Customer visit: warehouse truck maker, selling through dealers

They want a driverless pallet stacker for their range, 400 a year. Their end users are mid-sized plants that move full pallets between production, conveyors and low racks, with people walking in the same aisles.

**Load.** 1,400 kg at 600 mm from the fork heel. It takes 800 × 1,200 pallets from the short side (openings 100 high, 227 wide each side of a 145 centre block) and steel carriers with an opening 95 high and 636 wide. Loads stand in rows 100 mm apart. Racks and conveyors are open for 150 mm above the floor.

**Lift.** Fork tops to at least 1,400 mm, full load, within 15 s.

**Room.** At most 1,900 long with forks and 1,100 wide. 2,200 high with forks down, 2,600 with them up. It must turn round inside a 3 m circle. Goods lifts limit its own mass to 850 kg.

**Duty.** Indoors, dry, level concrete with door sills of 8 mm. At least 1.2 m/s empty. Ten hours on a charge at 24 V, then a full recharge in four hours with nobody present. About 100 full loads a day, 250 days a year, for eight years. No wires, tape or reflectors on site.

**Safety.** ISO 3691-4 for driverless trucks. A person on either side must be able to stop it.

**Service.** Dealers' fitters work alone on site, with hand tools, a jack and a lift table. They must be able to change the battery and the drive wheel there.

**The maker.** A steel fabricator with a small assembly hall. They won't make dies or moulds for this truck, and they buy in drives, hydraulics and electronics.

## Design

**Where the load's weight goes**

The load sets the layout: 1,400 kg at 600 mm is 8.2 kN m about the heel. A counterbalanced truck would keep the floor under the load free, so I size it first. With 1,220 forks in a length of 1,900, the body has 680 mm. Even with the front axle at the heel and all 850 kg at the nose, it holds 850 × 680 = 578,000 kg mm against 840,000. It tips.

So legs must reach under the load. Legs outside the pallet have only the 100 mm between rows. With 25 clear on each side, 50 remains, and two 10 mm cheeks leave about 30 for a tread. I put the legs inside the forks instead, where rollers 70 wide fit.

The forks are 180 wide and 570 over both, which suits both kinds of opening: a pallet's leave 14.5 outside each fork and 32.5 inside, a carrier's 33 on each side. Lowered, their tops stand at 88, 7 below the carriers' opening. Each is a channel of 8 mm S355, 70 deep, over a leg 125 × 60. At the heel a fork carries 6.87 kN × 0.6 m = 4.12 kN m. The channel alone would see 209 MPa at its lower edges. Two 10 mm ribs inside it raise the second moment to 1.585 million mm⁴, which gives 70 MPa in the roof and 112 MPa at the lower edges. The roots get ground bevels and full-penetration welds, because fatigue decides here.

The legs are flame-cut from solid plate. The bogies take 1,400 × 915/1,052 = 1,218 kg of the load. With the truck's share I size for 8 kN a leg: 8 kN × 0.81 m over 75,000 mm³ is 86 MPa. Each leg ends in a rocking bogie with two 80 mm rollers. If the whole laden truck stood on the four, each would carry 533 kg against a rating of 600. The bogies rock 5°, which lets two rollers differ by nearly 10 mm on a sill.

**Lifting under a low door**

A ram pushing the carriage directly needs over 1,300 of stroke. Closed, it would stand about 1,600 high, so its push point would rise to 2,900, past the 2,600 limit. A fixed mast with chains would fit, but its rails would always reach about 2,020, and a navigation scanner would have to stand higher still to see over them. I choose an inner mast that slides in an outer one, with two leaf chains that double a ram stroke of 756. Closed, it is 1,595 high under its hood. Open, it reaches 2,351, with the fork tops at 1,600.

Doubled travel means doubled force. With about 133 kg of carriage and 62 kg of inner mast, the ram pushes 2 × (1,400 + 133) × 9.81 + 62 × 9.81 = 30.7 kN. On a 50 mm bore that is 15.6 MPa, under a relief valve at 18. A 40 mm rod, taken as pinned over the full 2,169 mm and ignoring the stiffer barrel, buckles at 55 kN. A 7 L/min power unit would push the ram at 59 mm/s. I count on 58 after leakage, so 116 at the forks. Each chain carries 7.5 kN against 44 kN breaking load.

The load also tries to tip the carriage out of the mast. About the chains that is 13.7 kN × 0.661 m = 9.1 kN m. Guide rollers 560 apart share it at about 8.4 kN each, the forks' weight included. They run in bought, hot-rolled mast profile. I shim them for side play after welding, because a welded mast is never straight enough to do without.

**One wheel that drives and steers**

Two driven wheels steering by speed difference would need swivelling load rollers, and the forks have no room for those. One steered wheel at the nose, turning 95° each way, lets the truck rotate about its bogies. The bumper corners then sweep a radius of 1,291.

The traction motor stands fixed on the steering axis and drives the wheel gearbox through an Oldham coupling, so no cable turns with the wheel. The 1.5 kW motor and 24:1 gearbox give 105 N m, or 913 N at a 230 mm wheel. Rolling 2,130 kg at 2% takes 418 N. At 3,000 rpm the truck does 1.5 m/s.

Steering on the spot scrubs the tyre. Even at the gearbox's full 1,000 kg that is 0.6 × 9,810 N × 0.075 m / 4 = 110 N m, and the servo, reducer and ring gear give 200. The ring gear hangs on a slewing bearing under a 20 mm drive plate.

Two castors steady the nose. Rigid ones would lift the drive wheel on a sill, so they sit on sprung arms with 12 mm of travel. The spring starts at 14 mm × 136 N/mm = 1.9 kN, which is 1.0 kN at the wheel. Each has three 2 mm shims, which come out one by one as the drive tyre wears.

**People in the aisle**

A lidar on top of the head navigates by the building itself. Two safety scanners look out low at the nose corners, a slanted lidar watches for overhanging obstacles, and a contact edge runs round the bumper. Each side plate has a stop button. The spring brake alone would stop a full load at 16 × 24 / 0.115 / 2,130 = 1.6 m/s², so the motor helps it to 2.5, as far as the tyre grips; that has to be tested. Above 240 mm of lift a fail-safe switch holds the truck to 0.3 m/s.

No safety scanner covers the lane straight ahead of the fork tips. Forks first it keeps to 0.3 m/s, but the tips could still pin someone against a rack. They need safety-rated detection of people ahead of them, and how it can see past a pallet has to be worked out.

**Steel that needs no dies**

At 400 a year nearly all the frame and covers are laser-cut plate and sheet, bent on a brake, with threads tapped in the plate and clinched nuts in the thin sheet. Pins, stubs and sheaves are turned. The steering gears are hobbed and hardened. Drives, hydraulics, rollers, battery and electronics are bought.

One cable runs through an energy chain beside the ram to a sensor hub on the carriage. From there each tip sensor's lead lies in a steel tube on the fork's inner rib. The hose to the ram is clipped before it passes two trimmed windows. Battery leads are 50 mm², for 167 A while lifting.

The chassis, inner mast and carriage are welded and coated separately. Running gear and drive unit go in first. The ram is fixed to the inner mast's crosshead, the carriage slides in, and all of it drops into the outer mast from above. Chains, hydraulics, controls and head follow. The battery slides out at the nose once its leads are lifted from open notches. With the truck on a jack, the drive wheel comes off five studs and drops through a hatch in the base plate.

**What holds and what doesn't yet**

- 1,400 kg at 600: met by calculation in forks, chains and ram. The thinnest margin is the mast track, at an estimated 744 MPa of contact stress against about 770 where it starts to yield. Shocks will go past that and bed it in, so the track isn't shown to last. To be tested, and the profile's sizes need checking with its supplier; if the track keeps wearing, the guide rollers must stand further apart.
- Lift: met, 1,600. From 88 to 1,400 takes 1,312/116 = 11.3 s of the 15 allowed.
- Openings of 95 and 100: met, fork tops at 88.
- Rows 100 apart: met for loads reached from the aisle. Forks and legs stay within the load's width, and the wider body stays in front of it. A load behind another would leave a lane of 1,000 for a body of 989; I have to ask the buyer whether any stand like that.
- Racks open for 150: met, the rollers are the highest thing on the legs, at 80.
- Size: met, 1,710 × 989 × 1,998 against 1,900 × 1,100 × 2,200, and 2,351 raised against 2,600.
- 3 m circle: met, 2.58 m.
- Mass: met by estimate, 730 kg added up piece by piece. That leaves 120 under the limit for the nose hood, leads and oil; to be weighed.
- Speed: met by gearing, 1.5 m/s empty, nose first with the forks low.
- 8 mm sills: bogies and castors have the travel. From standstill with a full load, though, the leading rollers need 1,218 × 9.81 / 2 × 0.75 = 4.5 kN for the load's share alone to climb a square edge, and the drive's peak is 2.4 kN. Missed there; crossing at speed is to be tested. After a stop at a sill the controller will have to back the truck off for a run-up, which isn't in the model yet, though a sill caught between a bogie's two rollers leaves little room for one; if that fails with a full load, I have to ask the buyer whether the sills can be ramped.
- Ten hours: the 5.04 kWh battery allows 504 W on average. A hundred lifts take about 1.1 kWh. Whether the other 3.9 covers driving and controls isn't shown; to be tested over a full day's routes.
- Recharge in four hours with nobody present: the truck docks at a contact plate on its side, and 210 Ah at 70 A is 3 h plus the taper at the end; to be tested.
- No wires, tape or reflectors: none needed by the layout; navigation to be tested.
- 200,000 full loads: the fork roots are estimated at 250,000 or more; to be tested.
- ISO 3691-4: not met until people ahead of the fork tips are detected, then to be tested. Sideways, with the full load at the top, I estimate tipping at only about 5°. That comes of legs inside the forks, and is the reason for creeping with a raised load. As a slope, 5° is 8.7%, and tilt tests in the trade usually ask 6% sideways with the load up. How much of that margin the mast's give takes has to be tilt-tested. If too little is left, the nose needs firmer side support than the sprung castors give, before release.
- Stop from either side: met, with a button on each side plate.
- Battery and drive wheel changed on site: met in layout; to be tried by one fitter.
- No dies or moulds: met in this set, where the maker's steel parts are cut, bent, turned or hobbed; the nose hood has to follow suit.

The nose hood isn't in this set. Its screw holes and ledges are there, and the truck mustn't go into service without it.

The model below doesn't have the detection at the fork tips yet. I won't release the truck until that and the start at a sill with a full load are settled.

design.py (build123d, millimetres) builds the pieces and their assembly, and ends with product, the parts list, where each made piece names the folder of its shop programs. Its other words: bodies: what moves as one, the first standing still; joins: how the copies of a body hold; joints: a tree, each at 0 in the pose drawn; stops: copies that meet at the end of a range; couples: gears, screws, belts and cables; rolls: how it runs on the floor; springs: their two ends; cables: drawn only; order: each copy with the way it comes from, and how far; show: about six seconds of the product at work; along: threaded on before the wire is fixed; slings: cloth or cord fast to two bodies; carries: the load of its use; yearly: how many are made in a year; spec: the ratings, loads, sizes and flows of such a product; drives: what moves each axis; tools: tool points with their payload; unit: two parts of one bought reducer or screw; harnesses: wires and cables with their ends, holds and runs, cut to length. Part 1 of 6:

FILE: design.py
"""Driverless pallet stacker, 1.4 t, with its nose hood off. X runs from the nose to the fork tips; the near side is -Y."""
import math
from functools import cache

from build123d import *


# Whole truck
LENGTH, WIDTH, HEIGHT = 1710, 989, 1998
PAYLOAD, LOAD_CENTRE = 1400, 600
FORK_LOW, FORK_HIGH, RAISED = 88, 1600, 176  # fork tops at both ends of the lift, and the lift as drawn
STROKE = (FORK_HIGH - FORK_LOW) / 2
FORK_L, FORK_W, FORK_H, FORK_T, FORK_R, OVER_FORKS = 1220, 180, 70, 8, 18, 570
FORK_Y, HEEL_X = (OVER_FORKS - FORK_W) / 2, LENGTH - FORK_L
FORK_TAPER, FORK_TIP_H = 125, 32
FORK_LEAD, FORK_NOSE_T, FORK_SHOULDER = 30, 6, FORK_R + FORK_T  # each side of a tip leads 30 into the pallet
FORK_WINDOW = (66, 82, 10)  # in the roof over each load roller, which rises into it as its bogie rocks
FORK_RIB_L, FORK_RIB_H, FORK_RIB_T = 1060, 42, 10
FORK_RIB_DROP, RIB_INSIDE = FORK_SHOULDER + FORK_RIB_H, FORK_Y - FORK_W / 2 + FORK_T + FORK_RIB_T
ROOT_FACE = 1  # what the 45 degree weld bevels leave of the roots of forks and ribs
RIB_BEVEL = (FORK_RIB_T - ROOT_FACE) / 2
ROOT_ROLLS = range(-90, 91, 45)  # a fork is bevelled on its flanges, its bends and its roof
CONDUIT_D, CONDUIT_WALL, CONDUIT_RUN, CONDUIT_TAIL, CONDUIT_TURN, CONDUIT_R = 10, 1, 990, 45, 30, 40
CONDUIT_DROP = FORK_SHOULDER - CONDUIT_D / 2  # it lies on the inner rib, 7 clear of the leg
TIP_PLATE_T, TIP_PLATE_BACK, TIP_EYE_DROP = 8, 15, 19

# Threads
PITCH = {3: 0.5, 4: 0.7, 5: 0.8, 6: 1, 8: 1.25, 10: 1.5, 12: 1.75, 16: 2}
CLEAR = {3: 3.4, 4: 4.5, 5: 5.5, 6: 6.6, 8: 9, 10: 11, 12: 13.5, 16: 17.5}
CLINCH = {4: 5.4, 5: 6.4, 6: 8.7}  # holes of self-clinching nuts
WELD_NUT_HOLE = 10.5  # DIN 929, M8
PANEL_HOLE = 22.3  # IEC 60947-5-1 mounting hole

# Mast: hot-rolled U mast profile of size 0, whose track of 62.5 takes combined rollers of 62
MAST_X, MAST_Y, RAIL_D, RAIL_W, RAIL_T, RAIL_WEB, RAIL_L, RAIL_GAP = 375, 260, 86.5, 36, 12, 7, 1394, 4
RAIL_BACK = MAST_X - RAIL_D / 2
INNER_Y, INNER_Z = MAST_Y - RAIL_W - RAIL_GAP, 81
CHEEK_Y = INNER_Y - RAIL_W - RAIL_GAP
GUIDE_Z = (120, 680)  # on inner mast and carriage alike; 8.4 kN a roller at rated load
GUIDE_D, STUB_D, STUB_COLLAR, STUB_L = 62, 30, 7, 21
JIG_PIN_D = 12  # the welding jig holds each stub by its bore, and each cheek by the same two pins
GUIDE_SHIM_T = 1  # picked from 0 to 2 at each roller for 0.2 of side play in the welded mast, and again after wear
GUIDE_SEAT = STUB_COLLAR + GUIDE_SHIM_T
TIE_X, TIE_Z, TIE_H, TIE_T, FLAG_Y, FLAG_H = RAIL_BACK + 1, 122, 62, 10, 155, 134
CROSS_X, CROSS_Y, CROSS_T = (298, 420), 250, 25
CROSS_Z = INNER_Z + RAIL_L
HOOD_X, HOOD_Y, HOOD_H, HOOD_T, HOOD_LEAN = (335, 451), 238, 95, 1.5, 6
HOOD_SCREW_Y, HOOD_SCREW_DROP, HOOD_FOOT_X, HOOD_BRACKET_T = 205, 55, (385, 408), 3
GUARD_Y, GUARD_W, GUARD_Z, GUARD_T, GUARD_FLANGE, GUARD_POST, GUARD_POST_Y = 104, 88, (90, 1520), 2, 26, 90, 119
GUARD_SCREWS = {-1: [(-72, 114), (-GUARD_POST_Y, 952)], 1: [(GUARD_POST_Y, 110), (GUARD_POST_Y, 1349)]}
VENTS, VENT_PITCH, VENT_Z, VENT_L, VENT_H, VENT_SLIT = 12, 21, 1328, 68, 10, 3

# Lift
RAM_X, RAM_BORE, RAM_OD, ROD_D, BARREL_L, RAM_FLOOR, PISTON_H = 388, 50, 60, 40, 978, 45, 40
RAM_PORT_Z, RAM_PORT_TURN, RAM_PORT_L, RAM_SCREW_Z = 84, 240, 62, (992, 1012)
BREATHER_FLATS, BREATHER_L, BREATHER_HOLE = 13, 8, 3  # sintered G1/8 plug that vents the ram's rod side just under the gland
HOSE_WINDOW, HOSE_WINDOW_AT = (88, 48, 22), (-116, 91)  # long, as the hose crosses the mast plate at a slant
HOSE_D, HOSE_FALL, HOSE_SCREW_AT, HOSE_LUG_T = 17, 55, (-240, 260), 6  # a clip holds the hose at this slope where it enters the web's window
CHAIN_Y, CHAIN_H, SHEAVE_D, SHEAVE_RIM, SHEAVE_W, SHEAVE_UP = 38, 12, 70, 80, 32, 43
CHAIN_R = (SHEAVE_D + CHAIN_H) / 2
SHEAVE_BLOCK, SHEAVE_PIN_D, SHEAVE_PIN_L = (50, 40, 72), 25, 116
CLIP_GROOVE_D, CLIP_GROOVE_W = 23.9, 1.3  # DIN 471 groove for a shaft of 25
SHEAVE_BEARING, ROLLER_BEARING, SHIM_T = (25, 47, 30), (20, 47, 14), 2  # SL04 5005 and 6204
ANCHOR_BAR, ANCHOR_Z, ANCHOR_SCREWS = (40, 180, 80), 1133, (140, 44)
DEAD_ANCHOR_L, LIVE_ANCHOR_L, ANCHOR_HEAD, ANCHOR_EYE, ANCHOR_TAIL = 165, 65, 32, 26, 6
DEAD_FREE, LIVE_FREE, ANCHOR_NUT_H, LOCK_NUT_H = 50, 12, 14.8, 8  # thread over the bars: 46 of take-up, 3.5% of a chain
CHAIN_PITCH, CHAIN_LINKS, CHAIN_PIN_D, CHAIN_PACK, CHAIN_W = 12.7, 105, 5.1, 4.2, 24  # ISO 4347 LH0846 (BL446): five packs of two leaves

# Carriage, heights with the forks down
HEEL_T, HEEL_TOP, BACK_T, BACK_Z, TOP_BAR_T, TOP_BAR_X = 20, 220, 16, (84, 574), 20, 424
BACK_X = HEEL_X - HEEL_T - BACK_T
CHEEK_T, CHEEK_X, EDGE_RIB_T, EDGE_RIB_X, EDGE_RIB_Z = 15, 348, 16, 410, (44, 480)
HORN_X, HORN_TOP = (417, 402), GUIDE_Z[1] + 27  # each cheek reaches up inside the mast to its upper roller
HORN_R, HORN_LIP, HORN_PLAY = 36, 8, 1  # the horn sweeps out over the chain bar, which is welded all round in the cheek's slot
CENTRE_SLIT, CENTRE_SLIT_Z = (12, 36, 5), 536  # marks the middle between the forks
GUSSET_X, GUSSET_Y, GUSSET_TOP = 425, 112, 190  # in line with each fork's inner flange and rib
LOAD_EYE, FORK_BOX_Z, FORK_BOX_SCREWS = (-60, 130), 330, (116, 0)
FORK_WIRE_AT, FORK_EYE_Z, FORK_ENCODER_AT, FORK_ENCODER_SPOTS = (358, CHEEK_Y - CHEEK_T - 12), 160, (361, 86), [(14, -38), (14, 38)]
FORK_CAMERA_X, FORK_CAMERA_SCREWS, FORK_CAMERA_HOLE_AT = 455, (0, 104), (TOP_BAR_X + 18, 105)

# Chassis
BASE_Z, BASE_T, BASE_END, BUMPER_R = 42, 20, 405, 110
DECK_Z = BASE_Z + BASE_T
EDGE_T, EDGE_H, EDGE_RAIL_T, EDGE_END, EDGE_SCREW_X, EDGE_SCREW_Y = 16, 30, 3, 360, (120, 345), 250
LEG_W, LEG_H, LEG_Z, LEG_L, TOE_L = 125, 60, 16, 998, 88
LEG_Y = MAST_Y - LEG_W / 2  # flush with the mast, which leaves room for the cable inside the fork
BOGIE_X, BOGIE_Z, BOGIE_ARM, BOGIE_T, PIVOT_D = 1227, 46, 55, 8, 25
ROLLER_D, ROLLER_W, AXLE_END_D = 80, 70, 18
BOGIE_STOP_X, BOGIE_STOP_D, BOGIE_STOP_HOLE = 28, 10, 15  # a dowel in a wider hole ends the bogie's rock
BOGIE_W = ROLLER_W + 2 * SHIM_T + 2 * BOGIE_T
BUSH_D, BUSH_L, BUSH_FLANGE_D, BUSH_FLANGE = 28, 11.5, 35, 1.5  # ISO 3547 flanged bush
POCKET_BACK, POCKET_W, POCKET_R = 108, BOGIE_W + 2 * BUSH_FLANGE + 2, 12
WALL_X, WALL_T, WALL_FLANGE_X = 319, 6, 360  # mast plate
BODY_Y, BODY_Z, BODY_END, SIDE_T, SIDE_R = 420, (110, 1383), 394, 6, 14
INSIDE_Y = BODY_Y - SIDE_T
SIDE_X, SKIRT_TOP, SHOULDER_Z = (64, 153, 203), 274, 1205  # the side plate's nose edge steps back twice
SKIRT_X, SKIRT_T, SKIRT_R = (68, -16), 5, 1800
TYPE_PLATE, TYPE_PLATE_AT = (126, 80), (208, 154)
STOP_AT, RESET_AT, MARKER_AT, PEEP_AT, PEEP = (280, 1283), (280, 1353), (87, 218), (89, 135), (28, 18)
SERVICE_AT = [(249, 1065), (300, 1065)]
CONVERTER_AT, CONVERTER_SCREWS = (280, 1141), (0, 62)
PUMP_AT, PUMP_SCREWS = (302, 372), (75, 178)
CHARGE_AT, CHARGE_SCREWS, CHARGE_STUD_X, CHARGE_PITCH = (270, 500), (136, 70), 45, 44
TOP_T = 8
TOP_Z = BODY_Z[1] - TOP_T
BAY_Y, BAY_T, BAY_Z, BAY_NOSE = MAST_Y + WALL_T, 5, 640, 66
BAY_WINDOW, BAY_WINDOW_AT = (95, 200, 20), (240, 1165)
NOSE_HOOD_SCREWS = [(84, 666), (104, 797), (98, 995), (92, 1025), (111, 1025), (101, 1099), (118, 1120), (98, 1187), (125, 1177), (78, 1247),
    (138, 1240)]  # left in their holes while the hood is off
TONGUE_L, TONGUE_H, TONGUE_Z = 22, 8, 946  # the nose hood rests on a tongue of each bay wall while its screws go in
NUMBER_PLATE, NUMBER_PLATE_AT = (40, 24), (105, 1051)
SHELF_T, BATTERY_Z, BATTERY_SHELF_X, ELECTRIC_Z = 5, 680, 88, 1035  # tops of the shelves
CABLE_BARS_AT, CABLE_BAR_D = [(46, 552), (178, 1170)], 16
CASTOR_X, CASTOR_Y = 230, 290  # all that swivels stays inboard of the scanners' line of sight along the load
CASTOR_H, CASTOR_D, CASTOR_TRAIL, CASTOR_PLATE, CASTOR_PLATE_T, CASTOR_SCREWS = 144, 100, 30, (106, 106, 10), 6, (80, 80)
CASTOR_SHIMS, CASTOR_SHIM_T = 3, 2  # the castors just touch a level floor; one shim comes out for each 2 worn off the drive tyre
CASTOR_SWING = 11  # degrees, 12 mm at the wheel, against 1.0 to 1.2 kN: the drive wheel keeps its grip with both on a sill of 10
CASTOR_SHELF_Z = CASTOR_H + CASTOR_SHIMS * CASTOR_SHIM_T
CASTOR_SHELF_T, CASTOR_WELL, WHEEL_WELL = 10, 186, 280
WEB_WINDOW, WEB_WINDOW_AT = (170, 104, 20), (207, 220)  # way of the hose on the near side, and of the cables on the far one
WHEEL_HATCH = (244, 130, 15)  # on the jack, the drive wheel slides off its studs and drops out here
SCANNER_X, SCANNER_Y, SCANNER_SCREWS = 130, 370, (96, 60)  # outboard of the castors, to see along the legs and the load

# Drive unit
STEER_X, WHEEL_D, WHEEL_W, WHEEL_STUDS, STUD_CIRCLE = 175, 230, 75, 5, 80
AXLE_Z = WHEEL_D / 2
SPUR_RATIO, BEVEL_RATIO, LAYSHAFT_Y, CASE_TOP = 4, 6, 70, 282
MODULE, RING_TEETH, PINION_TEETH, BACKLASH, RING_FACE, PINION_FACE, PINION_L = 2.5, 100, 20, 0.15, 22, 24, 42
RING_BORE, RING_HUB_D, RING_HUB_H, RING_H, PINION_HUB_D, SHAFT_D, PINION_SCREW_Z = 60, 136, 27, 32, 38, 20, 33
PINION_Y, PINION_Z = -MODULE * (RING_TEETH + PINION_TEETH) / 2, CASE_TOP + 1
SLEW_BORE, SLEW_OD, SLEW_H, SLEW_SCREWS, SLEW_INNER, SLEW_OUTER, SLEW_SINK = 90, 210, 25, 12, 112, 187, 8.6
SLEW_Z, SLEW_SEAT, SLEW_SEAT_D, SLEW_RELIEF_D = CASE_TOP + RING_HUB_H, 3, SLEW_OD + 0.15, 152
DRIVE_Z, DRIVE_T, DRIVE_NOSE, DRIVE_Y, WEB_T = SLEW_Z + SLEW_H - SLEW_SEAT, 20, 44, 205, 15
DRIVE_TOP, DRIVE_SCREW_X = DRIVE_Z + DRIVE_T, (62, 112, 240, 290)
MOTOR_D, MOTOR_L, MOTOR_SPIGOT, MOTOR_CIRCLE, MOTOR_FLANGE = 140, 195, 130, 165, 12  # IEC flange FF165
BRAKE_D, BRAKE_L, BRAKE_CIRCLE = 128, 48.4, 112
SERVO_SPIGOT, SERVO_CIRCLE, SERVO_FLANGE = 60, 100, 10
GEAR_GUARD_T, GEAR_GUARD_Z, GEAR_GUARD_WING, GEAR_GUARD_SCREW_Z = 4, (277, 372, 490), (58, 125), (285, 300)
PAN_T, PAN_POST, PAN_GAP, CASE_NECK_D = 2, 55, 3, 136  # two half pans shut the steering gears from below
PAN_SCREWS = [(236, 170), (236, 350)]
GREASE_AT = (0, CASE_TOP + RING_FACE / 2)  # a nipple in the gear guard greases the ring's teeth as they pass
ZERO_R, ZERO_SPACER, ZERO_FLAG_H = 114, 4, 10  # a raised screw head on the ring gear marks straight ahead
ZERO_GAP, LIMIT_GAP = 1.5, 2.5  # set at the switches' threads
LIMIT_Z = (TIE_Z + 6, TIE_Z + FLAG_H + STROKE - 6)
TRAVEL_LIFT = 240  # full speed only up to this lift, while the mast tie's horn covers the travel height switch
TRAVEL_Z = TIE_Z + TRAVEL_LIFT / 2

# Electrics: centres on their plates, (y, z) on those across the truck and (x, y) on level ones, and screw patterns
BATTERY, BATTERY_X, BATTERY_SCREWS = (195, 510, 295), 117, (0, 440)
BATTERY_NOTCH, BATTERY_NOTCH_AT = 32, (101, 875)  # open to the nose: unplugged, the leads lift out of the battery's way
TRACTION_DRIVER_AT, TRACTION_DRIVER_SCREWS = (172, 535), (130, 166)
STEER_DRIVER_AT, STEER_DRIVER_SCREWS = (-198, 550), (90, 146)
POWER_PANEL_Z, POWER_PANEL_T, LUG_H, FOOT_T = (320, 1000), 5, 50, 5
STUD_L, LUG_T = 16, 2
TERMINAL_NUTS = {6: (10, 5.2, 14, 1.5), 8: (13, 6.8, 18, 2)}  # flats and height to ISO 4032, diameter and thickness of the washer to DIN 6796
FUSE_AT, FUSE_SCREWS, FUSE_PITCH = (310, 900), (0, 106), 60
FUSE_BLOCK_AT, FUSE_BLOCK_SCREWS, FUSE_BLOCK_STUD, FUSE_BLOCK_PLUG = (376, 865), (0, 86), (0, -20), (0, 16)
CONTACTORS_AT, CONTACTOR_SCREWS, CONTACTOR_PITCH = [(310, 750), (376, 750)], (0, 88), 36
BUS_AT, BUS_SCREWS, BUS_PITCH = [(335, 585), (335, 410)], (0, 152), 28
CONTROL_PANEL_Y, CONTROL_PANEL_Z, CONTROL_PANEL_T, CONTROL_PANEL_SCREWS = 250, (1050, 1326), 4, (470, 250)
BOARD, BOARD_AT, BOARD_SCREWS, BOARD_POST = (200, 110, 1.6), (-50, 1245), [(x, y) for x in (-94, 0, 94) for y in (-49, 49)], 10
HEADERS_AT = {"J1": (-82, -35), "J2": (18, -38), "J3": (-22, -38), "J4": (72, -38), "J5": (-69, 38), "J6": (76, 38), "J7": (-32, 38), "J8": (14, 38),
    "J9": (-12, 38), "J10": (52, 38)}
SAFETY_AT, SAFETY_SCREWS = (165, 1190), (70, 126)
CONTROLLER, CONTROLLER_AT, CONTROLLER_SCREWS = (110, 230, 55), (130, -125), (80, 244)
BLUE_X, BLUE_Z, BLUE_T, BLUE_BAR, BLUE_END, BLUE_SCREWS = 54, (1047, 1234), 5, 29, 185, [(100, 1219), (168, 1219)]
CONSOLE_LIP, CONSOLE_SLOPE, CONSOLE_TOP, CONSOLE_T, CONSOLE_SCREWS = (38, 1240), 52, 1306, 2, [(120, 1291), (170, 1291)]
CONSOLE_KNEE = CONSOLE_LIP[0] + (CONSOLE_TOP - CONSOLE_LIP[1]) / math.tan(math.radians(CONSOLE_SLOPE))
DISPLAY_Y, DISPLAY_SCREWS = 110, (146, 0)
SPEAKER_AT, SPEAKER_SCREWS = (135, -150), (0, 92)

# Post and head
POST_X, POST_W, POST_T, POST_TOP, POST_FOOT_T, POST_SCREWS = 218, 80, 5, 1845, 8, (70, 130)
POST_Z = BODY_Z[1] + POST_FOOT_T
KEY_Z, KEY_SCREW_DROP, SPARE_SCREW_Z, CAMERA_LEAD_Z = 1490, 29, 1575, 1757
HEAD_NOSE, HEAD_Z, HEAD_CHAMFER, HEAD_T = 109, (1820, 1946), 32, 2
HEAD_END = POST_X + POST_W / 2 + HEAD_T
HEAD_SCREWS, HEAD_TAB_SCREW, HEAD_BACK_SCREW_Z, LAMP_AT = [(192, 1804), (244, 1804)], (174, 1932), 1834, (207, 1868)
LIDAR_X, LIDAR_D, LIDAR_SCREWS, SLANT_SCREWS = 188, 44, (44, 44), (62, 0)
CAMERA_PIVOT, CAMERA_TILT, CAMERA_FOOT_W, CAMERA_SCREW_Z = (152, 1662), 22, 60, 1652

# Load carriers
LOAD_L, LOAD_W, LOAD_POST, LOAD_H, LOAD_SKIRT, STAND_H, STAND_RIM = 1052, 800, 82, 248, 12, 180, 74
LOAD_HOLE_D, BOX_SIDE_HOLE, BOX_END_HOLES, STAND_HOLES = 8, (-392, 236), [(0, 52), (0, 97)], [(-346, 126), (489, 12)]  # they vent the hollow sections
LOAD_FEET = 95  # ISO 6780 fork opening under the end walls, which the long sides hang below

UP, DOWN, NOSE, TIPS, NEAR, FAR = (0, 0, 1), (0, 0, -1), (-1, 0, 0), (1, 0, 0), (0, -1, 0), (0, 1, 0)
SIDES = (-1, 1)
CUT = Mode.SUBTRACT
SIDE_VIEW, END_VIEW = Plane.XZ, Plane.YZ  # sketches in (x, z), rising toward -Y; in (y, z), rising toward +X


# ---------------------------------------------------------------- features

def grid(dx, dy, at=(0, 0)):
    """Corners of a rectangle about a point; two spots if one side is 0."""
    return sorted({(at[0] + i * dx / 2, at[1] + j * dy / 2) for i in SIDES for j in SIDES})


def circle_of(d, count, start=0, at=(0, 0)):
    turns = [math.radians(start + 360 * k / count) for k in range(count)]
    return [(at[0] + d / 2 * math.cos(a), at[1] + d / 2 * math.sin(a)) for a in turns]


def outline(corners):
    """A sketch through corners (u, v) or (u, v, radius)."""
    with BuildSketch() as sketch:
        Polygon(*[c[:2] for c in corners], align=None)
        for corner in corners:
            if len(corner) > 2:
                fillet(sketch.vertices().sort_by_distance((*corner[:2], 0))[0], corner[2])
    return sketch.sketch


def both_halves(half, flip=1):
    """Corners of a symmetric outline from those of one half; flip is the coordinate that changes sign."""
    return half + [tuple(-v if k == flip else v for k, v in enumerate(c)) for c in reversed(half)]


def oblong(w, h, r=0, at=(0, 0)):
    with BuildSketch() as sketch:
        with Locations(at):
            RectangleRounded(w, h, r) if r else Rectangle(w, h)
    return sketch.sketch


def folded(path, t, r):
    """Section of bent sheet: one face follows the path, the metal lies to its left, inside radius r."""
    points = [Vector(*p) for p in path]
    ways = [(b - a).normalized() for a, b in zip(points, points[1:])]
    face, back = [], []
    for p, a, b in zip(points, ways[:1] + ways, ways + ways[-1:]):
        q = p + Vector(-a.Y - b.Y, a.X + b.X) * (t / (1 + a.dot(b)))
        turn = a.cross(b).Z
        face.append((p.X, p.Y, r + t * (turn > 0)) if abs(turn) > 1e-9 else (p.X, p.Y))
        back.append((q.X, q.Y, r + t * (turn < 0)) if abs(turn) > 1e-9 else (q.X, q.Y))
    return outline(face + back[::-1])


def pad(sketch, low, high, plane=Plane.XY, mode=Mode.ADD):
    """Extrudes a sketch between two heights over a plane."""
    extrude(plane.offset(low) * sketch, amount=high - low, dir=plane.z_dir, mode=mode)


def boss(d, low, high, spots=((0, 0),), plane=Plane.XY, mode=Mode.ADD):
    with Locations(*[plane.location * Pos(u, v, (low + high) / 2) for u, v in spots]):
        Cylinder(d / 2, abs(high - low), mode=mode)


def bore(d, low, high, spots=((0, 0),), plane=Plane.XY):
    boss(d, low, high, spots, plane, CUT)


def blind_thread(d, face, depth, spots=((0, 0),), plane=Plane.XY):
    """Tapped from a face to a signed depth, drilled three pitches further."""
    bore(d, face, face + depth, spots, plane)
    bore(d - PITCH[d], face, face + depth + math.copysign(3 * PITCH[d], depth), spots, plane)


def turned(profile, plane=Plane.XY, mode=Mode.ADD):
    """Revolves corners (diameter, height) about the plane's normal."""
    section = Plane(plane.origin, x_dir=plane.x_dir, z_dir=-plane.y_dir) * outline([(c[0] / 2, *c[1:]) for c in profile])
    revolve(section, axis=Axis(plane.origin, plane.z_dir), mode=mode)


def hexagon(flats):
    return outline(circle_of(flats / math.cos(math.radians(30)), 6))


def round_sockets(face, spots, plane=Plane.XY):
    """M12 sockets to IEC 61076-2-101, their mouths 10 above the face."""
    boss(16, face, face + 10, spots, plane)
    bore(12, face + 1, face + 10, spots, plane)
    boss(8, face, face + 9.5, spots, plane)  # contact carrier


def header(w, h, face, at, plane=Plane.XY):
    """A shrouded header, its mouth 10 above the face."""
    pad(oblong(w + 3, h + 3, 0, at), face, face + 10, plane)
    pad(oblong(w, h, 0, at), face + 1, face + 10, plane, CUT)


def gear(teeth):
    """Involute spur teeth, 20 degrees, one tooth on +X."""
    pitch, pressure = MODULE * teeth / 2, math.radians(20)
    base, root, tip = pitch * math.cos(pressure), pitch - 1.25 * MODULE, pitch + MODULE
    start = max(base, root)

    def flank(r, tooth, side):
        roll = math.acos(min(base / r, 1))
        half = (math.pi * MODULE / 2 - BACKLASH) / (2 * pitch) + math.tan(pressure) - pressure - math.tan(roll) + roll
        angle = 2 * math.pi * tooth / teeth + side * half
        return r * math.cos(angle), r * math.sin(angle)

    edges = []
    for k in range(teeth):
        for side in SIDES:
            edges.append(Edge.make_three_point_arc(*[flank(r, k, side) for r in (start, 0.55 * start + 0.45 * tip, tip)]))
            if start > root:
                edges.append(Edge.make_line(flank(root, k, side), flank(start, k, side)))
        edges += [Edge.make_line(flank(tip, k, -1), flank(tip, k, 1)), Edge.make_line(flank(root, k, 1), flank(root, k + 1, -1))]
    return Face(Wire.combine(edges)[0])


def pin_profile(d, length, journal=None, centre=3):
    """Chamfered at both ends, or stepped down to a journal (diameter, length); a 60 degree centre hole in the upper end."""
    end = length / 2
    tip, shoulder = journal or (d, 0)
    half = [(tip - 2, end), (tip, end - 1)] + [(tip, end - shoulder), (d - 0.6, end - shoulder), (d, end - shoulder - 0.3)] * bool(journal)
    return [(0, end - centre), (2 * centre * math.tan(math.radians(30)), end), *both_halves(half), (0, -end)]


def facing(x, y, z, way=UP, turn=0):
    """A place whose Z points that way; on an upright face its Y points up."""
    across = (-way[1], way[0], 0) if way[0] or way[1] else (1, 0, 0)
    return Plane((x, y, z), x_dir=across, z_dir=way).location * Rot(0, 0, turn)


def leaning(x, y, z, rise):
    """A place whose Z points toward the nose, raised by an angle."""
    return facing(x, y, z, (-math.cos(math.radians(rise)), 0, math.sin(math.radians(rise))))


HOOD_FACE = leaning(HOOD_X[1] - HOOD_SCREW_DROP * math.tan(math.radians(HOOD_LEAN)), 0, HOOD_H - HOOD_SCREW_DROP, 180 + HOOD_LEAN)
DISPLAY_FACE = leaning((CONSOLE_LIP[0] + CONSOLE_KNEE) / 2, DISPLAY_Y, (CONSOLE_LIP[1] + CONSOLE_TOP) / 2, 90 - CONSOLE_SLOPE)
SLANT_FACE = leaning(HEAD_NOSE + HEAD_CHAMFER / 2, 0, HEAD_Z[0] + HEAD_CHAMFER / 2, -45)
GUARD_POSTS = [at for s in SIDES for at in GUARD_SCREWS[s]]
LOOP_POST, LOOP_POST_AT, LOOP_HOLE_AT = 45, (78, 1290), (76, 1345)  # fixed end of the carriage's cable
CONTROL_PANEL_SPOTS = grid(*CONTROL_PANEL_SCREWS, (0, sum(CONTROL_PANEL_Z) / 2))
BOARD_SPOTS = [(BOARD_AT[0] - u, BOARD_AT[1] + v) for u, v in BOARD_SCREWS]
DRIVE_SPOTS = [(x - STEER_X, s * (DRIVE_Y - WEB_T / 2)) for s in SIDES for x in DRIVE_SCREW_X]
POCKET_X = BOGIE_X - RAIL_BACK
SWITCHGEAR_SPOTS = [spot for centres, screws in (([FUSE_AT], FUSE_SCREWS), ([FUSE_BLOCK_AT], FUSE_BLOCK_SCREWS), (CONTACTORS_AT, CONTACTOR_SCREWS),
    (BUS_AT, BUS_SCREWS)) for at in centres for spot in grid(*screws, at)]


# ---------------------------------------------------------------- chassis

@cache
def make_base_plate():
    half, notch = WIDTH / 2 - EDGE_T, LEG_W / 2 + 0.1
    with BuildPart() as plate:
        pad(outline(both_halves([(EDGE_T, half, BUMPER_R - EDGE_T), (BASE_END, half, 42), (BASE_END, LEG_Y + notch), (RAIL_BACK, LEG_Y + notch),
                                 (RAIL_BACK, LEG_Y - notch), (RAM_X + 32, LEG_Y - notch)])), 0, BASE_T)
        bore(WHEEL_WELL, 0, BASE_T, [(STEER_X, 0)])
        pad(oblong(*WHEEL_HATCH, (STEER_X, -WHEEL_HATCH[1] / 2)), 0, BASE_T, mode=CUT)
        bore(CASTOR_WELL, 0, BASE_T, grid(0, 2 * CASTOR_Y, (CASTOR_X, 0)))
        bore(5, 0, BASE_T, [(FORK_ENCODER_AT[0] + u, FORK_ENCODER_AT[1] + v) for u, v in FORK_ENCODER_SPOTS])
        bore(30.5, 0, BASE_T, [(RAM_X, 0)])  # seat of the ram's foot
        for s in SIDES:
            blind_thread(5, s * half, -s * 12, [(x, BASE_T / 2) for x in EDGE_SCREW_X], SIDE_VIEW)
        blind_thread(5, EDGE_T, 12, grid(2 * EDGE_SCREW_Y, 0, (0, BASE_T / 2)), END_VIEW)
    return plate.part


def leg_outline():
    return outline(both_halves([(0, LEG_W / 2), (LEG_L, LEG_W / 2), (LEG_L, POCKET_W / 2), (POCKET_X - POCKET_BACK, POCKET_W / 2, POCKET_R)]))


@cache
def make_leg():
    pivot_z = BOGIE_Z - LEG_Z
    with BuildPart() as leg:  # one piece from the mast to beyond the rollers
        pad(leg_outline(), 0, LEG_H)
        bore(PIVOT_D, -LEG_W / 2, LEG_W / 2, [(POCKET_X, pivot_z)], SIDE_VIEW)
        bore(BOGIE_STOP_D, 0, LEG_W / 2, [(POCKET_X + BOGIE_STOP_X, pivot_z)], SIDE_VIEW)
        bore(8, pivot_z, LEG_H, [(POCKET_X, (LEG_W + POCKET_W) / 4)])  # set screw on the pivot
    return leg.part


@cache
def make_leg_toe():
    with BuildPart() as toe:  # shuts the roller pocket, and carries no wheel load
        pad(outline([(0, 0), (TOE_L - 12, 20, 25), (TOE_L, LEG_H), (0, LEG_H)]), -LEG_W / 2, LEG_W / 2, SIDE_VIEW)
    return toe.part


@cache
def make_mast_plate():
    front, back = WALL_X, WALL_X + WALL_T
    with BuildPart() as plate:
        pad(folded([(WALL_FLANGE_X, BAY_Y), (WALL_X, BAY_Y), (WALL_X, -BAY_Y), (WALL_FLANGE_X, -BAY_Y)], WALL_T, 6), DECK_Z, BODY_Z[1])
        pad(oblong(*HOSE_WINDOW, HOSE_WINDOW_AT), front, back, END_VIEW, CUT)  # way of the hose
        bore(CLEAR[12], front, back, grid(*ANCHOR_SCREWS, (0, ANCHOR_Z)), END_VIEW)
        bore(CLEAR[8], front, back, [(0, z) for z in RAM_SCREW_Z], END_VIEW)
        bore(12, front, back, [(FLAG_Y, z) for z in (*LIMIT_Z, TRAVEL_Z)], END_VIEW)
        bore(6, front, back, [*GUARD_POSTS, LOOP_POST_AT, *CONTROL_PANEL_SPOTS], END_VIEW)
        bore(5, front, back, grid(*TRACTION_DRIVER_SCREWS, TRACTION_DRIVER_AT) + grid(*STEER_DRIVER_SCREWS, STEER_DRIVER_AT), END_VIEW)
        bore(25, front, back, [LOOP_HOLE_AT, (FORK_ENCODER_AT[1] + FORK_ENCODER_PLUG[0], DECK_Z + FORK_ENCODER_PLUG[1])], END_VIEW)
    return plate.part


def side_plate_blank():
    """The near side plate with the holes that both sides have."""
    (low, high), (skirt, waist, neck) = BODY_Z, SIDE_X
    with BuildPart() as plate:
        pad(folded([(skirt, -BODY_Y), (BODY_END, -BODY_Y), (BODY_END, -MAST_Y)], SIDE_T, SIDE_R), low, high)
        pad(outline([(0, SKIRT_TOP), (waist, SKIRT_TOP, 5), (waist, SHOULDER_Z - 14, 12), (neck, SHOULDER_Z, 5), (neck, high), (0, high)]), INSIDE_Y,
            BODY_Y, SIDE_VIEW, CUT)
        bore(PANEL_HOLE, INSIDE_Y, BODY_Y, [STOP_AT, RESET_AT], SIDE_VIEW)
        bore(12.5, INSIDE_Y, BODY_Y, [MARKER_AT], SIDE_VIEW)
        pad(oblong(*PEEP, 5, PEEP_AT), INSIDE_Y, BODY_Y, SIDE_VIEW, CUT)  # shows the scanner's status lamps
    return plate.part


@cache
def make_near_side_plate():
    with BuildPart() as plate:
        add(side_plate_blank())
        bore(CLEAR[8], INSIDE_Y, BODY_Y, grid(*PUMP_SCREWS, PUMP_AT), SIDE_VIEW)
        bore(CLEAR[6], INSIDE_Y, BODY_Y, grid(*CONVERTER_SCREWS, CONVERTER_AT), SIDE_VIEW)
        bore(16.3, INSIDE_Y, BODY_Y, SERVICE_AT, SIDE_VIEW)
    return plate.part


@cache
def make_far_side_plate():
    with BuildPart() as plate:
        mirror(side_plate_blank(), about=Plane.XZ)
        bore(5, -BODY_Y, -INSIDE_Y, grid(*CHARGE_SCREWS, CHARGE_AT), SIDE_VIEW)
        bore(21, -BODY_Y, -INSIDE_Y, grid(0, CHARGE_PITCH, (CHARGE_AT[0] - CHARGE_STUD_X, CHARGE_AT[1])), SIDE_VIEW)
    return plate.part


@cache
def make_nose_wall():
    with BuildPart() as wall:
        pad(folded([(SKIRT_X[0], INSIDE_Y), (SKIRT_X[1], 0), (SKIRT_X[0], -INSIDE_Y)], SKIRT_T, SKIRT_R), 0, SKIRT_TOP - BODY_Z[0])
    return wall.part


@cache
def make_drive_web():
    high = DRIVE_Z - DECK_Z
    with BuildPart() as web:
        pad(outline([(DRIVE_NOSE, 0), (WALL_X, 0), (WALL_X, high), (DRIVE_NOSE, high)]), -WEB_T / 2, WEB_T / 2, SIDE_VIEW)
        pad(oblong(*WEB_WINDOW, (WEB_WINDOW_AT[0], WEB_WINDOW_AT[1] - DECK_Z)), -WEB_T / 2, WEB_T / 2, SIDE_VIEW, CUT)
        pad(oblong(90, 70, 15, (CASTOR_X, 0)), -WEB_T / 2, WEB_T / 2, SIDE_VIEW, CUT)  # room for the castor's wheel at the end of its swing
        blind_thread(8, high, -18, [(x, 0) for x in DRIVE_SCREW_X])
        blind_thread(5, DRIVE_NOSE, 10, [(0, z - DECK_Z) for z in GEAR_GUARD_SCREW_Z], END_VIEW)
    return web.part


@cache
def make_castor_shelf():
    end, t = BODY_END - SIDE_T, CASTOR_SHELF_T / 2
    with BuildPart() as shelf:
        pad(outline([(74, DRIVE_Y), (WALL_X, DRIVE_Y), (WALL_X, BAY_Y + 10, 5), (end, BAY_Y + 10), (end, INSIDE_Y, SIDE_R + 2), (74, INSIDE_Y)]),
            -t, t)
        pad(oblong(78, 102, 8, (SCANNER_X, SCANNER_Y + 10)), -t, t, mode=CUT)
        bore(8, -t, t, grid(*CASTOR_SCREWS, (CASTOR_X, CASTOR_Y)))
        bore(5, -t, t, grid(*SCANNER_SCREWS, (SCANNER_X, SCANNER_Y)))
    return shelf.part


@cache
def make_hose_lug():
    (y, z), low = HOSE_SCREW_AT, CASTOR_SHELF_Z + CASTOR_SHELF_T
    with BuildPart() as lug:
        pad(outline([(y - 14, low), (y + 26, low), (y + 26, z + 22, 8), (y - 14, z + 22, 8)]), 0, HOSE_LUG_T, END_VIEW)
        bore(6, 0, HOSE_LUG_T, [HOSE_SCREW_AT], END_VIEW)
    return lug.part


def battery_notch(wide):
    (x, z), r = BATTERY_NOTCH_AT, wide / 2
    return outline([(BAY_NOSE, z - r), (x + r, z - r, r - 1), (x + r, z + r, r - 1), (BAY_NOSE, z + r)])


@cache
def make_bay_wall():
    t, (bar_x, bar_z) = BAY_T / 2, CABLE_BARS_AT[0]
    with BuildPart() as wall:
        pad(outline([(WALL_FLANGE_X - 10, BAY_Z), (86, BAY_Z, 10), (bar_x + 16, bar_z - 18, 8), (bar_x - 22, bar_z - 18, 8), (bar_x - 22, 600, 40), (BAY_NOSE, 850, 60),
                     (BAY_NOSE, CONSOLE_LIP[1] - 3, 3), (CONSOLE_LIP[0], CONSOLE_LIP[1] - 3), CONSOLE_LIP, (CONSOLE_KNEE - 6, CONSOLE_TOP - 8),
                     (BAY_NOSE + 3, CONSOLE_TOP - 8),
                     (BAY_NOSE + 3, CONSOLE_TOP), (SIDE_X[2], CONSOLE_TOP, 3), (SIDE_X[2], TOP_Z), (WALL_FLANGE_X - 10, TOP_Z)]), -t, t, SIDE_VIEW)
        pad(oblong(2 * TONGUE_L, TONGUE_H, 3, (BAY_NOSE, TONGUE_Z)), -t, t, SIDE_VIEW)
        pad(oblong(*BAY_WINDOW, BAY_WINDOW_AT), -t, t, SIDE_VIEW, CUT)  # way of the harnesses
        pad(battery_notch(BATTERY_NOTCH), -t, t, SIDE_VIEW, CUT)
        bore(CLEAR[6], -t, t, CABLE_BARS_AT, SIDE_VIEW)
        bore(CLEAR[5], -t, t, CONSOLE_SCREWS, SIDE_VIEW)
        bore(5, -t, t, BLUE_SCREWS + NOSE_HOOD_SCREWS, SIDE_VIEW)
    return wall.part


@cache
def make_battery_shelf():
    with BuildPart() as shelf:
        pad(outline(both_halves([(BATTERY_SHELF_X, BAY_Y), (WALL_X, BAY_Y)])), -SHELF_T, 0)
        bore(WELD_NUT_HOLE, -SHELF_T, 0, grid(*BATTERY_SCREWS, (BATTERY_X - 13, 0)))
    return shelf.part


@cache
def make_electrical_shelf():
    with BuildPart() as shelf:
        pad(outline(both_halves([(BAY_NOSE + 2, BAY_Y), (WALL_X, BAY_Y)])), -SHELF_T, 0)
        pad(oblong(70, 70, 15, (225, FLAG_Y)), -SHELF_T, 0, mode=CUT)  # reaches the upper limit switch
        bore(5, -SHELF_T, 0, grid(*CONTROLLER_SCREWS, CONTROLLER_AT))
    return shelf.part


@cache
def make_power_panel():
    (low, high), inner = POWER_PANEL_Z, BAY_Y + BAY_T
    with BuildPart() as panel:
        pad(outline([(inner, low), (INSIDE_Y, low), (INSIDE_Y, high), (inner, high)]), 0, POWER_PANEL_T, END_VIEW)
        bore(5, 0, POWER_PANEL_T, SWITCHGEAR_SPOTS, END_VIEW)
    return panel.part


AERIAL_AT, HEIGHT_ENCODER_AT, HEIGHT_ENCODER_SCREWS, WIRE_X = (315, 340), (288, 135), (0, 84), 306


@cache
def make_top_plate():
    end = BODY_END - SIDE_T
    with BuildPart() as plate:
        pad(outline(both_halves([(POST_X - 56, 90, 10), (SIDE_X[2], 90, 10), (SIDE_X[2], INSIDE_Y), (end, INSIDE_Y, SIDE_R + 1), (end, BAY_Y + 0.5), (WALL_X, BAY_Y + 0.5)])), 0, TOP_T)
        bore(62, 0, TOP_T, [(POST_X + 6, 0)])
        bore(8, 0, TOP_T, grid(*POST_SCREWS, (POST_X, 0)))
        bore(12.5, 0, TOP_T, grid(0, 2 * AERIAL_AT[1], (AERIAL_AT[0], 0)))
        bore(5, 0, TOP_T, grid(*HEIGHT_ENCODER_SCREWS, HEIGHT_ENCODER_AT))
        bore(24, 0, TOP_T, [(HEIGHT_ENCODER_AT[0] - 14, HEIGHT_ENCODER_AT[1])])  # for the encoder's plug
    return plate.part


@cache
def make_cable_bar():
    with BuildPart() as bar:
        boss(CABLE_BAR_D, -BAY_Y, BAY_Y)
        for s in SIDES:
            blind_thread(6, s * BAY_Y, -s * 14)
    return bar.part


@cache
def make_type_plate():
    with BuildPart() as plate:
        pad(oblong(*TYPE_PLATE, 3), 0, 1)
    return plate.part


@cache
def make_number_plate():
    with BuildPart() as plate:  # for the chassis number
        pad(oblong(*NUMBER_PLATE, 2), 0, 1)
    return plate.part


@cache
def make_control_panel():
    low, high = CONTROL_PANEL_Z
    with BuildPart() as panel:
        pad(oblong(2 * CONTROL_PANEL_Y, high - low, 5, (0, (low + high) / 2)), -CONTROL_PANEL_T, 0, END_VIEW)
        for d, spots in ((CLEAR[6], CONTROL_PANEL_SPOTS), (26, grid(*ANCHOR_SCREWS, (0, ANCHOR_Z))), (11, [LOOP_POST_AT]),
            (3, BOARD_SPOTS + grid(*SAFETY_SCREWS, SAFETY_AT))):
            bore(d, -CONTROL_PANEL_T, 0, spots, END_VIEW)
    return panel.part


@cache
def make_distribution_board():
    with BuildPart() as board:
        pad(oblong(*BOARD[:2]), 0, BOARD[2])
        bore(3.2, 0, BOARD[2], BOARD_SCREWS)
    return board.part


@cache
def make_controller_guard():
    (low, high), half = BLUE_Z, BAY_Y + BAY_T + BLUE_T
    with BuildPart() as guard:
        pad(folded([(BLUE_END, half), (BLUE_X, half), (BLUE_X, -half), (BLUE_END, -half)], BLUE_T, BLUE_T), low, high)
        pad(outline([(BLUE_X + BLUE_BAR, low), (BLUE_END, low), (BLUE_END, high - BLUE_BAR), (BLUE_X + BLUE_BAR, high - BLUE_BAR, 4)]), -half, half,
            SIDE_VIEW, CUT)
        pad(oblong(2 * (half - 55), high - low - 2 * BLUE_BAR, 15, (0, (low + high) / 2)), BLUE_X, BLUE_X + BLUE_T, END_VIEW, CUT)
        bore(CLEAR[5], -half, half, BLUE_SCREWS, SIDE_VIEW)
    return guard.part


def side_tabs(x0, x1, half, top, drop, t):
    """Folds a tab down from both edges of a level sheet, with a relief at each end."""
    for s in SIDES:
        pad(oblong(x1 - x0 + 3 * t, 6 * t, 0, ((x0 + x1) / 2, s * half)), top - t, top, mode=CUT)
    pad(folded([(half, top - drop), (half, top), (-half, top), (-half, top - drop)], t, t), x0, x1, END_VIEW)


@cache
def make_console():
    back, face = SIDE_X[2] + 1, Plane(DISPLAY_FACE)
    with BuildPart() as console:
        pad(folded([(back, TOP_Z - 1), (back, CONSOLE_TOP), (CONSOLE_KNEE, CONSOLE_TOP), CONSOLE_LIP], CONSOLE_T, CONSOLE_T), 1 - BAY_Y, BAY_Y - 1,
            SIDE_VIEW)
        side_tabs(CONSOLE_SCREWS[0][0] - 12, CONSOLE_SCREWS[1][0] + 12, BAY_Y, CONSOLE_TOP, 25, CONSOLE_T)
        bore(CLINCH[5], -BAY_Y, BAY_Y, CONSOLE_SCREWS, SIDE_VIEW)
        pad(oblong(130, 50, 3), -CONSOLE_T, 0, face, CUT)
        bore(CLINCH[4], -CONSOLE_T, 0, grid(*DISPLAY_SCREWS), face)
        bore(CLINCH[4], CONSOLE_TOP - CONSOLE_T, CONSOLE_TOP, grid(*SPEAKER_SCREWS, SPEAKER_AT))
        bore(20, CONSOLE_TOP - CONSOLE_T, CONSOLE_TOP, [SPEAKER_AT])
    return console.part


# ---------------------------------------------------------------- running gear

@cache
def make_castor_shim():
    with BuildPart() as shim:
        pad(oblong(*CASTOR_PLATE), 0, CASTOR_SHIM_T)
        bore(CLEAR[8], 0, CASTOR_SHIM_T, grid(*CASTOR_SCREWS))
    return shim.part


@cache
def make_bogie_plate():
    t, rise = BOGIE_T / 2, BOGIE_Z - ROLLER_D / 2
    with BuildPart() as plate:
        pad(oblong(2 * BOGIE_ARM + 44, 52, 20, (0, -2)), -t, t)
        bore(BUSH_D, -t, t)
        bore(BOGIE_STOP_HOLE, -t, t, [(-BOGIE_STOP_X, 0)])
        bore(AXLE_END_D, -t, t, grid(2 * BOGIE_ARM, 0, (0, -rise)))
    return plate.part


AXLE_PROFILE = pin_profile(ROLLER_BEARING[0] + 0.01, BOGIE_W, (AXLE_END_D + 0.035, BOGIE_T))  # bearing seats k5, ends s5
PIVOT_PROFILE = pin_profile(PIVOT_D - 0.04, LEG_W - 1)


@cache
def make_roller_axle():
    with BuildPart() as axle:
        turned(AXLE_PROFILE)
    return axle.part


@cache
def make_bogie_pivot():
    with BuildPart() as pivot:
        turned(PIVOT_PROFILE)
    return pivot.part


def drive_plate_outline():
    return outline(both_halves([(DRIVE_NOSE - STEER_X, DRIVE_Y + 6, 10), (WALL_X - 8 - STEER_X, DRIVE_Y + 6, 10)]))


@cache
def make_drive_plate():
    with BuildPart() as plate:
        pad(drive_plate_outline(), 0, DRIVE_T)
        bore(MOTOR_SPIGOT, 0, DRIVE_T)
        bore(SLEW_SEAT_D, 0, SLEW_SEAT)
        bore(SLEW_RELIEF_D, 0, SLEW_SEAT + 2)
        bore(SERVO_SPIGOT, 0, DRIVE_T, [(0, PINION_Y)])
        for d, spots in DRIVE_PLATE_HOLES.items():
            bore(d, 0, DRIVE_T, spots)
    return plate.part


@cache
def make_gear_guard():
    (low, step, high), (front, back), half = GEAR_GUARD_Z, GEAR_GUARD_WING, DRIVE_Y + 7 + GEAR_GUARD_T
    face = DRIVE_NOSE - GEAR_GUARD_T
    with BuildPart() as guard:
        pad(folded([(back, half), (face, half), (face, -half), (back, -half)], GEAR_GUARD_T, GEAR_GUARD_T), low, high)
        pad(outline([(0, step), (front, step, 5), (front + 12, high), (0, high)]), -half, half, SIDE_VIEW, CUT)
        bore(CLEAR[5], face, DRIVE_NOSE, GEAR_GUARD_SPOTS, END_VIEW)
        bore(6, face, DRIVE_NOSE, [GREASE_AT], END_VIEW)
    return guard.part


@cache
def make_gear_pan():
    nose, back, side, t = DRIVE_NOSE + PAN_GAP - STEER_X, WALL_X - 8 - STEER_X, DRIVE_Y - WEB_T - PAN_GAP, PAN_T / 2
    with BuildPart() as pan:
        pad(outline([(nose, 0.5), (back, 0.5), (back, side, 5), (nose, side, 5)]), -t, t)
        bore(CASE_NECK_D + 2 * PAN_GAP, -t, t)
        bore(CLEAR[6], -t, t, PAN_SPOTS)
    return pan.part


GEAR_GUARD_SPOTS = [(s * (DRIVE_Y - WEB_T / 2), z) for s in SIDES for z in GEAR_GUARD_SCREW_Z]
SERVO_SPOTS, PAN_SPOTS = circle_of(SERVO_CIRCLE, 4, 45, (0, PINION_Y)), [spot for screws in PAN_SCREWS for spot in grid(*screws)]
DRIVE_PLATE_HOLES = {6: SERVO_SPOTS + PAN_SPOTS, 8: circle_of(SLEW_OUTER, SLEW_SCREWS), CLEAR[8]: DRIVE_SPOTS,
                     10: circle_of(MOTOR_CIRCLE, 4, 45), 12: [(0, ZERO_R)]}
RING_SEAT, RING_THROAT = [(RING_BORE + 2, 0), (RING_BORE, 1), (RING_BORE, 14)], 50
RING_HUB = [(RING_HUB_D, RING_FACE), (RING_HUB_D, RING_HUB_H), (SLEW_BORE - 0.04, RING_HUB_H), (SLEW_BORE - 0.04, RING_H - 1),
    (SLEW_BORE - 2.04, RING_H)]


@cache
def make_ring_gear():
    with BuildPart() as ring:
        pad(gear(RING_TEETH), 0, RING_FACE)
        turned([(0, RING_FACE), *RING_HUB, (0, RING_H)])
        turned([(0, 0), *RING_SEAT, (0, RING_SEAT[-1][1])], mode=CUT)
        bore(RING_THROAT, 0, RING_H)
        bore(CLEAR[8], 0, RING_H, circle_of(SLEW_INNER, SLEW_SCREWS))
        bore(6, 0, RING_FACE, [(0, ZERO_R)])
    return ring.part

@cache
def make_steering_pinion():
    with BuildPart() as pinion:
        pad(gear(PINION_TEETH), 0, PINION_FACE)
        boss(PINION_HUB_D, PINION_FACE, PINION_L)
        turned([(0, 0), (SHAFT_D, 0), (SHAFT_D, PINION_L - 0.5), (SHAFT_D + 1, PINION_L), (0, PINION_L)], mode=CUT)
        hub_keyway(0, PINION_L)
        bore(6, 0, PINION_HUB_D, [(0, PINION_SCREW_Z)], SIDE_VIEW)
    return pinion.part


KEY_W, KEY_L, PINION_KEY_L, KEY_FLOOR, KEY_ROOF = 6, 20, 36, 6.5, 12.8  # DIN 6885 keys on a shaft of 20, from the axis


def hub_keyway(low, high):
    pad(oblong(KEY_ROOF, KEY_W, 0, (KEY_ROOF / 2, 0)), low, high, mode=CUT)


def shaft_keyway(z, length=KEY_L):
    pad(oblong(KEY_W, length, KEY_W / 2 - 0.1, (0, z)), KEY_FLOOR, SHAFT_D, END_VIEW, CUT)


# ---------------------------------------------------------------- mast and lift

STUB_JOURNAL = [(40, STUB_COLLAR), (STUB_D + 0.03, STUB_COLLAR), (STUB_D + 0.03, STUB_L - 1), (STUB_D - 1, STUB_L)]


@cache
def make_roller_stub():
    with BuildPart() as stub:
        turned([(JIG_PIN_D, 0), (STUB_JOURNAL[0][0], 0), *STUB_JOURNAL, (JIG_PIN_D, STUB_L)])
    return stub.part


@cache
def make_mast_tie():
    half = INNER_Y - RAIL_W
    with BuildPart() as tie:  # its horns stiffen the corners and trip the limit and travel height switches
        pad(outline(both_halves([(half, 0), (half, FLAG_H), (FLAG_Y - 15, FLAG_H, 5), (FLAG_Y - 15, TIE_H, 10)], 0)), 0, TIE_T, END_VIEW)
    return tie.part


@cache
def make_crosshead():
    (back, front), notch, wide = CROSS_X, WALL_X + WALL_T + GUARD_POST - GUARD_FLANGE - 5, GUARD_Y + GUARD_W / 2 + 7
    with BuildPart() as head:
        pad(outline(both_halves([(back, CROSS_Y, 8), (front, CROSS_Y, 8), (front, wide), (notch, wide, 6), (notch, 23, 6), (front, 23)])), 0, CROSS_T)
        for s in SIDES:
            pad(oblong(26, 32, 6, (RAM_X - CHAIN_R, s * CHAIN_Y)), 0, CROSS_T, mode=CUT)  # way of the chain
        bore(25, 0, CROSS_T, [(RAM_X, 0)])
        bore(8, RAM_X, front, [(0, CROSS_T / 2)], END_VIEW)
        bore(6, 0, CROSS_T, [(x, s * HOOD_SCREW_Y) for s in SIDES for x in HOOD_FOOT_X] + [(WIRE_X, HEIGHT_ENCODER_AT[1])])
    return head.part


@cache
def make_sheave_block():
    with BuildPart() as block:
        pad(oblong(*SHEAVE_BLOCK[:2]), 0, SHEAVE_BLOCK[2])
        bore(SHEAVE_PIN_D, -SHEAVE_BLOCK[1], SHEAVE_BLOCK[1], [(0, SHEAVE_UP)], SIDE_VIEW)
    return block.part


SHEAVE_PIN_PROFILE = pin_profile(SHEAVE_PIN_D + 0.015, SHEAVE_PIN_L)  # bearing seats m5
CLIP_Y = CHAIN_Y + SHEAVE_W / 2


@cache
def make_sheave_pin():
    with BuildPart() as pin:
        turned(SHEAVE_PIN_PROFILE)
        for s in SIDES:
            near, far = s * CLIP_Y, s * (CLIP_Y + CLIP_GROOVE_W)
            turned([(CLIP_GROOVE_D, near), (30, near), (30, far), (CLIP_GROOVE_D, far)], mode=CUT)
    return pin.part


SHEAVE_GROOVE, SHEAVE_CORNER, SHEAVE_WEB_D, SHEAVE_SEAT_D = 25, 1, 42, SHEAVE_BEARING[1] - 0.015  # bearing seat N7


@cache
def make_sheave():
    end, seat = SHEAVE_W / 2, SHEAVE_SEAT_D
    shoulder = end - SHEAVE_BEARING[2]
    with BuildPart() as sheave:  # its shoulder lies between the bearing and the block
        turned([(SHEAVE_WEB_D, -end), (SHEAVE_WEB_D, shoulder), (seat, shoulder), (seat, end - 0.5), (seat + 1, end),
                *both_halves([(SHEAVE_RIM, end), (SHEAVE_RIM, SHEAVE_GROOVE / 2), (SHEAVE_D, SHEAVE_GROOVE / 2, SHEAVE_CORNER)])])
    return sheave.part


@cache
def make_anchor_bar():
    deep, long, high = ANCHOR_BAR
    with BuildPart() as bar:
        pad(oblong(long, high), 0, deep, END_VIEW)
        bore(CLEAR[16], -high, high, grid(0, 2 * CHAIN_Y, (RAM_X - CHAIN_R - WALL_X - WALL_T, 0)))
        blind_thread(12, 0, 24, grid(*ANCHOR_SCREWS), END_VIEW)
    return bar.part


def hood_front(z, inset=0):
    """X of the hood's leaning front at a height over the crosshead."""
    lean = math.radians(HOOD_LEAN)
    return HOOD_X[1] - (HOOD_H - z) * math.tan(lean) - inset / math.cos(lean)


@cache
def make_mast_hood():
    back, front = HOOD_X
    corner = 2 * HOOD_T + 1
    with BuildPart() as hood:
        pad(folded([(HOOD_Y, 2), (HOOD_Y, HOOD_H), (-HOOD_Y, HOOD_H), (-HOOD_Y, 2)], HOOD_T, HOOD_T), back + corner, front - corner - 1, END_VIEW)
        pad(outline([(hood_front(0, 2), 0), (front, 0), (front, HOOD_H), (hood_front(HOOD_H, 2), HOOD_H)]), -HOOD_Y, HOOD_Y, SIDE_VIEW, CUT)
        pad(folded([(hood_front(2), 2), (front, HOOD_H), (back, HOOD_H), (back, 2)], HOOD_T, HOOD_T), corner - HOOD_Y, HOOD_Y - corner, SIDE_VIEW)
        bore(CLEAR[6], -HOOD_T - 1, 1, grid(2 * HOOD_SCREW_Y, 0), Plane(HOOD_FACE))
    return hood.part


@cache
def make_hood_bracket():
    with BuildPart() as bracket:
        pad(folded([(HOOD_FOOT_X[0] - 12, 0), (hood_front(0, HOOD_T), 0), (hood_front(55, HOOD_T), 55)], HOOD_BRACKET_T, HOOD_BRACKET_T), -15, 15,
            SIDE_VIEW)
        bore(CLEAR[6], 0, HOOD_BRACKET_T, [(x, 0) for x in HOOD_FOOT_X])
        bore(CLINCH[6], -HOOD_T - HOOD_BRACKET_T - 1, 0, plane=Plane(HOOD_FACE))
    return bracket.part
